**Product**
An inflatable rubber polishing drum for a hand-held burnishing machine. It carries an abrasive sleeve.

**Who needs it and why**
Metal fabricators grain, derust and polish stainless steel and aluminium. They want one drum that is firm for removing stock and soft for following curves, with sleeves changed by hand.

**Must fit**
- Sleeve: 100 mm wide, 89.8 mm inside. It slides on while the drum is slack.
- Spindle: 19 mm, two opposite 6 x 6 keys (DIN 6885), 100 mm between its shoulder and a 30 mm end washer. Nothing may stand proud of that length.
- Hand pump for 8V1 tyre valves: head 20 mm across, needing 7 mm of reach, used with the drum on the machine.

**Performance**
- Pressure adjustable up to 0.6 bar; no more than 10% lost in an 8-hour shift.
- At 0.4 bar, carries 7 N m peak torque without the sleeve slipping.
- At 0.4 bar, takes an 80 N push on flat sheet across its width without bottoming.
- At least 75 mm of the sleeve's width backed by a straight face.
- Runs at up to 3,000 rpm, balanced to G16 (ISO 21940-11).
- Mass without sleeve: 650 g at most, because the operator holds the machine all day.

**Environment and service**
- Metal dust, oil and polishing compound.
- The rubber will perish first. It must be sold as a spare and changed with common hand tools.

**Business**
- 3,000 drums a year.
- Factory cost: 40 euros at most.
- Tooling: 10,000 euros at most.

# The design

I start with the loads. The brief asks for 0.6 bar, 7 N m and 80 N. Pumps and hands are not precise, so I design for 0.69 bar, 8 N m and 100 N. At the barrel, 8 N m is about 180 N of drag. The sleeve is the strong skin: it stops the rubber swelling and carries the hoop load. The rubber has to hold air, drive the sleeve and bend.

**Where the valve goes**

The valve is the awkward item. A 20 mm pump head beside a 30 mm washer needs a clear pocket out to radius 35, and nothing may pass the 100 mm length. With flat rubber ends, the metal that clamps the rubber would lie outside that pocket. A 1.5 mm bead and a 3 mm land take it to about radius 39.5, right at the sleeve's edge and 2 mm below the rubber's inner wall. That gives a hard edge where the work needs a soft one.

So I fold each rubber shoulder back into a well 75 mm across and clamp it at the well's floor. The end cap's face then lies 9.5 mm inside the hub's end. The valve stands on radius 26.2, midway between hub and well. Its mouth is 8 mm above the cap, and its dust cap ends 0.5 mm below the hub's end.

**Rubber that can be replaced**

Vulcanising the rubber to the hub would seal well and need no screws, but the customer would then have to replace the whole drum. I make a separate bladder and squeeze its lips between metal faces. It is plain nitrile, 60 to 65 Shore A, because of the oil.

The barrel is 88 mm across, with two 0.6 mm rings at the mould's partings, so 89.2 mm slides into 89.8 mm. It swells 0.9 mm a side to meet the sleeve. That is 2% strain, and with a 2.5 mm wall it takes roughly 0.04 bar. At 0.4 bar the remaining 0.036 N/mm² over 85 mm of straight barrel gives 0.036 x π x 89.8 x 85 x 0.5 x 0.045 m, or about 19 N m of grip at a friction of 0.5.

For the push, 80 N at 0.04 N/mm² needs 2,000 mm² of contact, a strip 23.5 mm wide. The face dips 23.5² / (8 x 44.9) = 1.5 mm. The tightest air gap is inside the folds: 1.5 mm slack and 2.4 mm pumped up. Over the flanges it is 4.5 mm slack.

Each lip is 3 mm thick and lies on a raised ridge. The cap stops metal to metal and leaves 2.3 mm, a squeeze of 23%. With ±0.15 mm on the rubber and ±0.05 mm on each metal face, it stays between 16 and 30%. A metal stop matters here, because a fitter tightening by feel would crush one lip and leave the next loose. A bead round the opening hooks behind the ridge, so the lip cannot creep out.

I estimate the clamp force at 650 N or more, still to be tested. Working on two faces at a radius of 35.5 mm, one lip alone would then carry 8 N m at a friction of 0.18.

**A light core that holds air**

One piece turned from 74 mm bar would have no joints to leak, but it starts as 1.2 kg of aluminium. A 35 mm tube with two separate flanges starts as about 0.6 kg. The cost limit settles it: tube and flanges.

The tube weighs 136 g in aluminium. In steel it would weigh 380 g and take the drum past 800 g. Both flanges are pressed onto seats of 30.06 mm, up to a shoulder. At the loosest limits the interference is 0.026 mm, which gives about 16 MPa over 10 mm of length. At a friction of 0.1 each joint holds 1,500 N axially or 22 N m. Air pushes each end outward with 0.069 x π x 40² = 350 N.

At the tightest limits the pressure is about 45 MPa, and the wall over the keyway corners is only 2.3 mm. If the wall were that thin all round, it would see 45 x 15 / 2.3 = 293 MPa. That is above the yield of 6061-T6, so the tube is 7075-T6. Flanges and caps stay in 6061-T6.

Pressing also closes the bore by up to 0.05 mm. Reamed beforehand, it would have to be 19.08 mm to stay free on the spindle, and up to 0.1 mm of play is too much for the balance. So I ream it to 19.02 mm once both flanges are on, with a spiral-fluted reamer that bridges the keyways.

A press fit is not a reliable air seal, so an O-ring of 1.5 mm cord sits round the tube in a recess of each flange, squeezed 20% and shut in by the cap. The M4 holes are blind. A third O-ring seals the valve's neck. The valve is then the only opening.

**Balance**

The valve weighs about 8.3 g and displaces 3.7 g of aluminium. The 4.6 g difference at 26.2 mm is about 120 g mm. G16 at 3,000 rpm allows 0.051 mm x 560 g = 29 g mm. Four blind holes beside the valve, 10.5 mm across and 7.5 mm deep, take out 122 g mm on the same side.

**Making 3,000 a year**

The bladder is compression moulded. Two end plates, a barrel ring and a loose core are all turned parts, which suits the tooling limit better than an injection mould. The partings lie at the two rings, away from the sealing lips. The 83 mm core leaves through a 65 mm opening, a stretch of 28%.

The metal pieces are turned from bar. Die-cast flanges would need tools, and their bores, ridges and recesses would still have to be turned. The two flanges share one turned shape, as do the two caps; only the milled holes differ. The tube's keyways are broached. Valve stem, core, dust cap, O-rings and the eight M4 x 14 countersunk screws are bought.

**Putting it together**

Both flanges are pressed onto the oiled tube, the bore is reamed and the chips are washed out, and the O-rings follow over the tube's ends. The valve is screwed into its flange. The bladder goes on from the plain end, one opening stretching by a seventh over both 74 mm flanges. A 9 mm bevel on the flange's back lets that opening ride up onto the second one. The caps go on, the screws are tightened crosswise to the stop, and the dust cap comes last.

**Check against the brief**

- Sleeve fit: met as drawn, with 0.6 mm on diameter, or 0.1 mm at the ±0.5 mm of ISO 3302-1 M2. Moulding shrinkage of 2% is 1.8 mm, so first mouldings must be measured.
- Spindle and keys: met, with a bore of 19.02 mm at its tightest and 6.1 mm keyways.
- Nothing proud of 100 mm: met only as drawn and slack, with the rubber 0.3 mm inside each end. Under pressure I expect the shoulders to rise by about as much, which leaves nothing for moulding tolerance. They must be made lower before release, then tested.
- Pump access: met when slack, with 8 mm of reach and at least 11 mm from the valve's axis to washer or rubber. Air pushes the well's wall inward, where the pump head has 1.3 mm to spare; to be tested.
- Pressure and leakage: designed for 0.69 bar; the shift-long loss is to be tested.
- Torque: 19 N m of sleeve grip calculated at 0.4 bar; friction is to be tested. Below about 0.2 bar the sleeve may slip at peak torque.
- Push: 1.5 mm of dip calculated against a gap of 2.4 mm, which 100 N at 0.4 bar would use up; to be tested, because the closed ends of the folds give less than the rest of the barrel.
- Straight face: met, 85 mm, interrupted only by the thin rings.
- Speed: meant for 3,800 rpm, not yet shown; to be spin-tested, with the root of the folds watched for cracks.
- Balance: missed at the rubber's limits. The bore is 19.041 mm at its loosest, so a 19 mm spindle has 0.041 mm of play. The offset of half that gives 0.0205 x 560 = 11.5 g mm, and the 2 g mm left by the holes makes it about 14 of the 29 g mm. But the wall's ±0.15 mm lets the mould's core sit 0.15 mm off centre. Its volume in rubber would weigh about 470 g, so that adds 0.15 x 470 = 70 g mm. Each bladder, spares too, must be trimmed to balance, or the core centred within 0.03 mm; how is still to be worked out. With the bore reamed before pressing, 0.1 mm of play would give 28 + 2 = 30 g mm and miss.
- Mass: met, 560 g.
- Spare rubber: met; eight screws, a hex key and fresh thread lock.
- Dust, oil and compound: nitrile stands mineral oil, and a cap covers the valve. The sleeve needs a friction of 0.18 for 7 N m at 0.4 bar; whether dirty, oily rubber gives it is to be tested.
- Factory cost and tooling: not costed; both need quotes before release. The turned mould, separate flanges, shared turned shapes and bought valve serve them.

Two more weaknesses remain. Without a sleeve the rubber balloons and may burst, so the drum must never be inflated or run bare. Someone will do it all the same, and the drum isn't safe then: that need is missed. Before release the bladder's barrel must be reinforced to stop growing just beyond the sleeve's size, with the openings left free to stretch over core and flanges, and the bladder tested bare at pressure and at speed; it will be dearer and perhaps firmer. Still to be worked out are a fabric that gives the 2% needed to reach the sleeve and then holds, how it is laid in the mould, and how much it stiffens the face. The model doesn't have this reinforcement yet. The other is open too: narrow work pressed hard over a flange can reach metal through the rubber. Either the metal rims get a soft cover, which isn't in the model yet, or the buyer must agree to a limit on such work; I have no answer yet.

design.py (build123d, millimetres) builds the pieces and their assembly, and ends with product, the parts list, where each made piece names the folder of its shop programs. Its other words: bodies: what moves as one, the first standing still; joins: how the copies of a body hold; joints: a tree, each at 0 in the pose drawn; after: joints that move first; stops: copies that meet at the end of a range; order: each copy with the way it comes from, and how far; show: about six seconds of the product at work; stands: false if it is held, hung or bolted down; mounted: what a wall, door or bench holds; comes_out: pulls right out; spins: how it spins; part_of: the larger machine; yearly: how many are made in a year; spec: the ratings, loads, sizes and flows of such a product; tolerances: datums, sizes and fits that matter, by piece.

FILE: design.py
"""Inflatable rubber polishing drum, 90 x 100, for a burnishing machine."""
from build123d import *


# Bladder: plain nitrile rubber, 60 to 65 Shore A, pumped up only inside its sleeve
DRUM_D, DRUM_L, BARREL_L, SHOULDER_R = 88, 100, 83, 7.5
RING_W, RING_H = 0.8, 0.6  # raised rings at the mould's partings
WALL, INSIDE_L, FOLD_R = 2.5, 88, 0.7  # the air reaches into the folds of the shoulders
WELL_D, WELL_EDGE_R = 75, 1  # each shoulder folds back into a well, in which the valve lies sunk
LIP, OPENING_D, BEAD_W, BEAD_H = 3, 65, 1.5, 1.5  # the bead hooks behind the flange's ridge
SQUEEZE, LIP_LIMIT = 0.7, 0.15  # of lip and bead: 23% of the lip, 16 to 30% at the limits of ISO 3302-1 M2

# Hub tube
HUB_D, HUB_L, HUB_CHAMFER, HUB_FILLET = 35, 100, 0.5, 0.4
# Slides on a 19 spindle with two DIN 6885 keys 6 x 6. The pressed flanges close the bore by up to 0.05, so it is reamed after them.
BORE_D, KEY_W, KEY_DEPTH = 19.02, 6.1, 2.8  # a close fit, for balance
SEAT_D, SEAT_TIGHT = 30, 0.06  # press fit of the flanges, oiled, 0.03 to 0.07 tight at the limits
NOSE_D, LEAD_IN = 29.8, 1.5  # guides the flange onto a 5 degree lead-in, and centres the end cap

# O-rings round both noses and the valve's neck
CORD, GLAND_W, GLAND_H, GLAND_CHAMFER = 1.5, 1.2, 2, 0.2  # squeezed 20%

# Flanges and end caps
DISC_D, EDGE_R, CORNER_R, CHAMFER = 74, 1, 0.5, 0.5
FLOOR_Z, WEB, BACK_BEVEL = 34, 14, 9  # cap and flange meet at FLOOR_Z
CAP_H, SPIGOT_D = 6.5, 56
HOLE_CIRCLE, SCREWS = 44, 4  # the valve stands midway between two screws
SCREW_D, SCREW_L, SCREW_HEAD_D, SCREW_KEY, SCREW_SUNK = 4, 14, 8.96, 2.5, 0.3  # ISO 10642 M4 x 14
SCREW_CLEAR_D, TAP_DRILL_D, TAP_DEPTH, TAP_DRILL_DEPTH = 4.5, 3.3, 10.5, 11.8  # blind, so airtight
BALANCE_D, BALANCE_DEPTH, BALANCE_ANGLES = 10.5, 7.5, (-65, -25, 25, 65)  # offset the valve's mass

# Tyre valve
VALVE_D, VALVE_PITCH, CORE_D, CORE_PITCH = 7.7, 0.794, 5.3, 0.706  # ISO 4570 8V1 and 5V1
VALVE_H, VALVE_BORE, VALVE_CLEAR_D = 14.5, 4.2, 12.5
SHANK_D, SHANK_PITCH, SHANK_L, NECK_D, HEX_AF, HEX_H = 8, 1, 9, 6.3, 10, 3  # screws in, M8 x 1
CONE_D, CONE_TOP, CONE_FOOT = 4.7, 6.5, 4.5  # the core's taper seat
CORE_TOP, CORE_FOOT, PIN_D, PIN_STROKE = 11.5, -1.5, 1, 2
CORE_THREAD_FOOT, CORE_THREAD_TOP = 7, 10
DUST_D, DUST_THREAD, DUST_TOP = 9.8, 6, 1

RING_Z = BARREL_L / 2
RIDGE_D, RIDGE_H = OPENING_D + 2 * BEAD_W, BEAD_H
LIP_Z = FLOOR_Z + RIDGE_H  # the lip's inner face
CLAMP_H = RIDGE_H + LIP - SQUEEZE
HUB_SHOULDER_Z, NOSE_Z = FLOOR_Z - WEB, FLOOR_Z - GLAND_H
HUB_GLAND_D, VALVE_GLAND_D = NOSE_D + 2 * GLAND_W, NECK_D + 2 * GLAND_W
HUB_RING_D, VALVE_RING_D = NOSE_D + GLAND_W - CORD, NECK_D + GLAND_W - CORD
SINK_D = SCREW_HEAD_D + 2 * SCREW_SUNK
AXIS_H = DRUM_D / 2 + RING_H
VALVE_R = (NOSE_D + WELL_D) / 4  # midway between nose and shoulder: a pump head 22 across goes 8 onto the stem
VALVE_PLACE = Pos(VALVE_R, 0)
SCREW_PLACES = PolarLocations(HOLE_CIRCLE / 2, SCREWS, 180 / SCREWS).locations
BALANCE_PLACES = [Rot(Z=angle) * VALVE_PLACE for angle in BALANCE_ANGLES]


def corners(sketch, *points):
    """The corners of a half section at the given (radius, height)."""
    return [sketch.vertices().sort_by_distance(point)[0] for point in points]


def make_bladder():
    # Slack, as moulded: fitted, the caps squeeze the lips, and air swells the barrel 0.9 a side onto the sleeve
    barrel, well, opening, bead = DRUM_D / 2, WELL_D / 2, OPENING_D / 2, RIDGE_D / 2
    end, fold, lip = DRUM_L / 2, INSIDE_L / 2, LIP_Z + LIP
    with BuildPart() as bladder:
        with BuildSketch(Plane.XZ) as section:
            Polygon((barrel, 0), (barrel, end), (well, end), (well, lip), (opening, lip), (opening, FLOOR_Z), (bead, FLOOR_Z), (bead, LIP_Z),
                    (well + WALL, LIP_Z), (well + WALL, fold), (barrel - WALL, fold), (barrel - WALL, 0), align=None)
            RectangleRounded(DRUM_D, DRUM_L, SHOULDER_R, mode=Mode.INTERSECT)
            fillet(corners(section, (well, end), (well, lip)), WELL_EDGE_R)
            fillet(corners(section, (well + WALL, LIP_Z)), LIP)
            fillet(corners(section, (well + WALL, fold), (barrel - WALL, fold)), FOLD_R)
            fillet(corners(section, (bead, FLOOR_Z), (bead, LIP_Z)), CORNER_R)
            with Locations((barrel, RING_Z)):
                SlotOverall(2 * RING_H, RING_W)
        revolve(axis=Axis.Z)
        mirror(about=Plane.XY)
    return bladder.part


def make_hub_tube():
    bore, seat, nose = BORE_D / 2, (SEAT_D + SEAT_TIGHT) / 2, NOSE_D / 2
    with BuildPart() as tube:
        with BuildSketch(Plane.XZ) as section:
            Polygon((bore, 0), (HUB_D / 2, 0), (HUB_D / 2, HUB_SHOULDER_Z), (seat, HUB_SHOULDER_Z),
                    (seat, NOSE_Z - LEAD_IN), (nose, NOSE_Z), (nose, HUB_L / 2), (bore, HUB_L / 2), align=None)
            chamfer(corners(section, (nose, HUB_L / 2), (bore, HUB_L / 2)), HUB_CHAMFER)
            fillet(corners(section, (seat, HUB_SHOULDER_Z)), HUB_FILLET)
        revolve(axis=Axis.Z)
        mirror(about=Plane.XY)
        Box(BORE_D + 2 * KEY_DEPTH, KEY_W, HUB_L, mode=Mode.SUBTRACT)
    return tube.part


def make_plain_flange():
    """The cap seats on z = 0 and shuts the O-ring's recess; the lip lies on the ridge round the rim."""
    bore, gland, ridge, rim = SEAT_D / 2, HUB_GLAND_D / 2, RIDGE_D / 2, DISC_D / 2
    with BuildPart() as flange:
        with BuildSketch(Plane.XZ) as section:
            Polygon((bore, -WEB), (rim, -WEB), (rim, RIDGE_H), (ridge, RIDGE_H), (ridge, 0),
                    (gland, 0), (gland, -GLAND_H), (bore, -GLAND_H), align=None)
            chamfer(corners(section, (rim, -WEB)), BACK_BEVEL)
            chamfer(corners(section, (bore, -WEB)), CHAMFER)
            chamfer(corners(section, (gland, 0)), GLAND_CHAMFER)
            fillet(corners(section, (rim, RIDGE_H)), EDGE_R)
            fillet(corners(section, (ridge, RIDGE_H), (ridge, 0), (gland, -GLAND_H)), CORNER_R)
        revolve(axis=Axis.Z)
        with Locations(SCREW_PLACES):
            Hole(SCREW_D / 2, TAP_DEPTH)
            Hole(TAP_DRILL_D / 2, TAP_DRILL_DEPTH)
    return flange.part


def make_valve_flange():
    with BuildPart() as flange:
        add(make_plain_flange())
        with Locations(VALVE_PLACE):
            Hole(SHANK_D / 2)
            CounterSinkHole(VALVE_GLAND_D / 2, VALVE_GLAND_D / 2 + GLAND_CHAMFER, GLAND_H, counter_sink_angle=90)
        with Locations(BALANCE_PLACES):
            Hole(BALANCE_D / 2, BALANCE_DEPTH)
    return flange.part


def make_plain_end_cap():
    """A flat disc whose spigot stops on the flange at z = 0; its rim clamps lip and bead."""
    bore, spigot, rim = SEAT_D / 2, SPIGOT_D / 2, DISC_D / 2
    with BuildPart() as cap:
        with BuildSketch(Plane.XZ) as section:
            Polygon((bore, 0), (spigot, 0), (spigot, CLAMP_H), (rim, CLAMP_H), (rim, CAP_H), (bore, CAP_H), align=None)
            chamfer(corners(section, (bore, CAP_H), (spigot, 0)), CHAMFER)
            chamfer(corners(section, (bore, 0)), GLAND_CHAMFER)
            fillet(corners(section, (rim, CLAMP_H), (rim, CAP_H)), EDGE_R)
            fillet(corners(section, (spigot, CLAMP_H)), CORNER_R)
        revolve(axis=Axis.Z)
        with Locations((0, 0, CAP_H)), Locations(SCREW_PLACES):
            CounterSinkHole(SCREW_CLEAR_D / 2, SINK_D / 2, counter_sink_angle=90)
    return cap.part


def make_valve_end_cap():
    with BuildPart() as cap:
        add(make_plain_end_cap())
        with Locations(VALVE_PLACE):
            Hole(VALVE_CLEAR_D / 2)
    return cap.part


def make_o_ring(bore):
    with BuildPart() as ring:
        Torus((bore + CORD) / 2, CORD / 2)
    return ring.part


def make_screw():
    head, shank = SCREW_HEAD_D / 2, SCREW_D / 2
    with BuildPart() as screw:
        with BuildSketch(Plane.XZ):
            Polygon((0, -SCREW_L), (shank, -SCREW_L), (shank, shank - head), (head, 0), (0, 0), align=None)
        revolve(axis=Axis.Z)
        with BuildSketch():
            RegularPolygon(SCREW_KEY / 2, 6, major_radius=False)
        extrude(amount=-1.5, mode=Mode.SUBTRACT)
    return screw.part


def make_valve_stem():
    """The hexagon seats on z = 0, which is the origin of core and pin too. The O-ring lies in the neck under it."""
    bore, shank, neck = VALVE_BORE / 2, SHANK_D / 2, NECK_D / 2
    with BuildPart() as stem:
        with BuildSketch(Plane.XZ) as section:
            Polygon((bore, -SHANK_L), (shank, -SHANK_L), (shank, -GLAND_H), (neck, -GLAND_H), (neck, 0), (VALVE_D / 2, 0),
                    (VALVE_D / 2, VALVE_H), (CORE_D / 2, VALVE_H), (CORE_D / 2, CONE_TOP),
                    (CONE_D / 2, CONE_TOP), (bore, CONE_FOOT), align=None)
            chamfer(corners(section, (shank, -SHANK_L)), 0.3)
        revolve(axis=Axis.Z)
        with BuildSketch():
            RegularPolygon(HEX_AF / 2, 6, major_radius=False)
            Circle(bore, mode=Mode.SUBTRACT)
        extrude(amount=HEX_H)
    return stem.part


def make_valve_core():
    bore, barrel, bridge = 1.25, 1.7, (4, 1.5)
    with BuildPart() as core:
        with BuildSketch(Plane.XZ):
            Polygon((bore, CORE_FOOT), (barrel, CORE_FOOT), (barrel, CONE_FOOT), (VALVE_BORE / 2, CONE_FOOT),
                    (CONE_D / 2, CONE_TOP), (CORE_D / 2, CORE_THREAD_FOOT), (CORE_D / 2, CORE_THREAD_TOP),
                    (bore, CORE_THREAD_TOP), align=None)
        revolve(axis=Axis.Z)
        with BuildSketch(Plane.XY.offset(CORE_THREAD_TOP)):  # guides the pin; air passes on both sides
            Rectangle(*bridge)
            Circle(PIN_D / 2 + 0.05, mode=Mode.SUBTRACT)
        extrude(amount=CORE_TOP - CORE_THREAD_TOP)
    return core.part


def make_valve_pin():
    """The core's own spring holds the seal against the core's foot."""
    pin, seal, seal_h, head, head_h = PIN_D / 2, 1.6, 1.5, 0.9, 0.8
    neck = CORE_TOP + PIN_STROKE
    with BuildPart() as plunger:
        with BuildSketch(Plane.XZ):
            Polygon((0, CORE_FOOT - seal_h), (seal, CORE_FOOT - seal_h), (seal, CORE_FOOT), (pin, CORE_FOOT),
                    (pin, neck), (head, neck), (head, neck + head_h), (0, neck + head_h), align=None)
        revolve(axis=Axis.Z)
    return plunger.part


def make_dust_cap():
    """Seats on the stem's mouth at z = 0."""
    with BuildPart() as cap:
        with BuildSketch(Plane.XZ) as section:
            Polygon((0, 0), (VALVE_D / 2, 0), (VALVE_D / 2, -DUST_THREAD), (DUST_D / 2, -DUST_THREAD),
                    (DUST_D / 2, DUST_TOP), (0, DUST_TOP), align=None)
            fillet(corners(section, (DUST_D / 2, DUST_TOP)), EDGE_R)
        revolve(axis=Axis.Z)
    return cap.part


def thread(male, d, pitch, start, end):
    return {"male": male, "d": d, "pitch": pitch, "from": [0, 0, start], "to": [0, 0, end]}


if __name__ == "__main__":
    middle = Plane((0, 0, AXIS_H), x_dir=(0, 0, 1), z_dir=(1, 0, 0)).location
    valve_end, plain_end = middle * Pos(Z=FLOOR_Z), middle * Rot(X=180) * Pos(Z=FLOOR_Z)
    valve = valve_end * VALVE_PLACE
    screw, hub_ring = make_screw(), make_o_ring(HUB_RING_D)
    assembly = Compound(children=[
        middle * make_bladder(),  # Bladder-1
        middle * make_hub_tube(),  # Hub tube-1
        valve_end * make_valve_flange(),  # Valve flange-1
        plain_end * make_plain_flange(),  # Plain flange-1
        *[end * Pos(Z=-GLAND_H / 2) * hub_ring for end in (valve_end, plain_end)],  # Hub O-ring
        valve_end * make_valve_end_cap(),  # Valve end cap-1
        plain_end * make_plain_end_cap(),  # Plain end cap-1
        *[end * Pos(Z=CAP_H - SCREW_SUNK) * place * screw for end in (valve_end, plain_end) for place in SCREW_PLACES],  # Cap screw, thread lock
        valve * make_valve_stem(),  # Valve stem-1
        valve * Pos(Z=-GLAND_H / 2) * make_o_ring(VALVE_RING_D),  # Valve O-ring-1
        valve * make_valve_core(),  # Valve core-1
        valve * make_valve_pin(),  # Valve pin-1
        valve * Pos(Z=VALVE_H) * make_dust_cap(),  # Dust cap-1
    ])

ALUMINIUM = {"material": "aluminium 6061-T6", "finish": "aluminium"}
NITRILE = {"material": "rubber NBR", "finish": "black rubber"}
CORE = {"bought": "tyre valve core 5V1, short, with its spring and seal", "material": "brass", "finish": "nickel"}  # its spring is steel and its seals rubber
RIGHT, LEFT = [1, 0, 0], [-1, 0, 0]
VALVE_Z = AXIS_H + VALVE_R
VALVE_MOUTH = [FLOOR_Z + VALVE_H, 0, VALVE_Z]
LAND_R = (RIDGE_D + DISC_D) / 4
BLADDER_LIMITS = {"datums": [[LAND_R, 0, LIP_Z]], "features": [{"at": [LAND_R, 0, LIP_Z + LIP], "place": LIP_LIMIT}]}  # both lips alike
FLANGE_LIMITS = {"datums": [[-HOLE_CIRCLE / 2, 0, 0], [-SEAT_D / 2, 0, -WEB / 2]],
                 "features": [{"at": [-SEAT_D / 2, 0, -WEB / 2], "size": "H7", "ra": 0.8},
                              {"at": [-HUB_GLAND_D / 2, 0, -GLAND_H / 2], "size": "H9", "ra": 0.8},
                              {"at": [LAND_R, 0, RIDGE_H], "place": 0.05}]}
CAP_LIMITS = {"datums": [[-HOLE_CIRCLE / 2, 0, 0], [-SEAT_D / 2, 0, CAP_H / 2]],
              "features": [{"at": [LAND_R, 0, CLAMP_H], "place": 0.05}]}
HUB_LIMITS = {"features": [{"at": [0, BORE_D / 2, 0], "size": "H7"},
                           *[{"at": [0, (SEAT_D + SEAT_TIGHT) / 2, side * (FLOOR_Z - WEB / 2)], "size": "js7", "ra": 0.8} for side in (1, -1)],
                           *[{"at": [0, NOSE_D / 2, side * FLOOR_Z], "size": "h9", "ra": 0.8} for side in (1, -1)]]}
SCREW_NAMES = [f"Cap screw, thread lock-{n + 1}" for n in range(2 * SCREWS)]

product = {
    "name": "Inflatable rubber polishing drum 90 x 100",
    "yearly": 3000,
    "part_of": "hand-held burnishing machine",
    "stands": False,
    "mounted": ["Hub tube-1"],  # keyed to the machine's turning spindle, under its end screw and washer
    "pieces": {
        "Bladder": {"folder": "bladder", "material": "rubber NBR", "finish": "#4f5e73 rubber"},
        "Hub tube": {"folder": "hub_tube", "material": "aluminium 7075-T6", "finish": "aluminium"},
        "Valve flange": {"folder": "valve_flange", **ALUMINIUM},
        "Plain flange": {"folder": "plain_flange", **ALUMINIUM},
        "Valve end cap": {"folder": "valve_end_cap", **ALUMINIUM},
        "Plain end cap": {"folder": "plain_end_cap", **ALUMINIUM},
        "Cap screw, thread lock": {"bought": f"ISO10642 M{SCREW_D}x{SCREW_L}", "finish": "zinc steel"},
        "Hub O-ring": {"bought": f"ORING {HUB_RING_D:g}x{CORD}", **NITRILE},
        "Valve O-ring": {"bought": f"ORING {VALVE_RING_D:g}x{CORD}", **NITRILE},
        "Valve stem": {"bought": "screw-in tyre valve stem 8V1, M8x1, hexagon 10", "material": "brass", "finish": "brass",
                       "threads": [thread(True, VALVE_D, VALVE_PITCH, VALVE_H, HEX_H), thread(False, CORE_D, CORE_PITCH, VALVE_H, CONE_TOP),
                                   thread(True, SHANK_D, SHANK_PITCH, -GLAND_H, -SHANK_L)]},
        "Valve core": {**CORE, "threads": [thread(True, CORE_D, CORE_PITCH, CORE_THREAD_TOP, CORE_THREAD_FOOT)]},
        "Valve pin": CORE,
        "Dust cap": {"bought": "tyre valve cap 8V1", "material": "PP", "finish": "black plastic",
                     "threads": [thread(False, VALVE_D, VALVE_PITCH, -DUST_THREAD, 0)]},
    },
    "bodies": {"drum": ["Hub tube-1"], "pin": ["Valve pin-1"], "dust cap": ["Dust cap-1"]},
    "joins": [
        ["Hub tube-1", "Valve flange-1", "press"],
        ["Hub tube-1", "Plain flange-1", "press"],
    ],
    "joints": [
        {"name": "uncap", "type": "screw", "on": "drum", "moves": "dust cap", "at": VALVE_MOUTH, "axis": RIGHT,
         "pitch": VALVE_PITCH, "range": [0, 3600], "comes_out": True},  # off its thread after 7.6 of the ten turns
        {"name": "valve", "type": "slide", "on": "drum", "moves": "pin", "at": VALVE_MOUTH, "axis": LEFT,
         "range": [0, PIN_STROKE], "after": {"uncap": 3600}},
    ],
    "stops": [{"joint": "valve", "at": at, "between": ["Valve pin-1", "Valve core-1"]} for at in (0, PIN_STROKE)],
    "spins": {"axis": RIGHT, "at": [0, 0, AXIS_H]},  # driven by the machine's spindle, not spinning freely
    "order": [
        {"put": ["Valve flange-1"]},
        {"put": ["Hub tube-1"], "from": LEFT, "travel": 40},
        {"put": ["Plain flange-1"], "from": LEFT, "travel": 40},  # then the bore is reamed and washed out
        {"put": ["Hub O-ring-1"], "from": RIGHT, "travel": 25},
        {"put": ["Hub O-ring-2"], "from": LEFT, "travel": 25},
        {"group": "valve", "steps": [
            {"put": ["Valve stem-1"]},
            {"put": ["Valve O-ring-1"], "from": LEFT, "travel": 15},
            {"put": ["Valve core-1", "Valve pin-1"], "from": RIGHT, "travel": 25}]},
        {"put": ["@valve"], "from": RIGHT, "travel": 30},  # screwed in, as are core, screws and dust cap
        {"put": ["Bladder-1"], "from": LEFT, "travel": 110},  # one opening is stretched by a seventh over both flanges
        {"put": ["Valve end cap-1"], "from": RIGHT, "travel": 20},
        {"put": SCREW_NAMES[:SCREWS], "from": RIGHT, "travel": 30},
        {"put": ["Plain end cap-1"], "from": LEFT, "travel": 20},
        {"put": SCREW_NAMES[SCREWS:], "from": LEFT, "travel": 30},
        {"put": ["Dust cap-1"], "from": RIGHT, "travel": 15},
    ],
    "show": [
        {"move": {"uncap": 3600}, "seconds": 1},
        {"move": {"valve": PIN_STROKE}, "seconds": 0.6},
        {"move": {"valve": 0}, "seconds": 0.4},
        {"move": {"uncap": 0}, "seconds": 1},
        {"move": {"spin": 1440}, "seconds": 3, "steady": True},
    ],
    "tolerances": {"Bladder": BLADDER_LIMITS, "Hub tube": HUB_LIMITS, "Valve flange": FLANGE_LIMITS, "Plain flange": FLANGE_LIMITS,
                   "Valve end cap": CAP_LIMITS, "Plain end cap": CAP_LIMITS},
    "spec": {
        "size": [100, 89, 89],
        "grams": 560,
        "rpm": 3800,
        "use": "held",
        "mates": [["Hub tube-1", "keyed hub 19"], ["Valve stem-1", "8V1"]],
        # Air, the push on the work, and 8 N m at the barrel. Pressure and speed hold only inside a sleeve, which is left off
        "loads": [{"in": "Bladder-1", "bar": 0.69}, {"on": "Bladder-1", "newtons": 100, "way": [0, 0, 1], "at": [0, 0, RING_H]},
                  {"on": "Bladder-1", "newtons": 180, "way": [0, 1, 0], "at": [0, 0, RING_H]}],
        "flows": [{"of": "air", "bar": 0.69, "in": [FLOOR_Z + VALVE_H - 1, 1.8, VALVE_Z], "out": [0, 0, VALVE_Z],
                   "open": {"uncap": 3600, "valve": PIN_STROKE}, "shut": {"uncap": 3600, "valve": 0}}],
    },
}
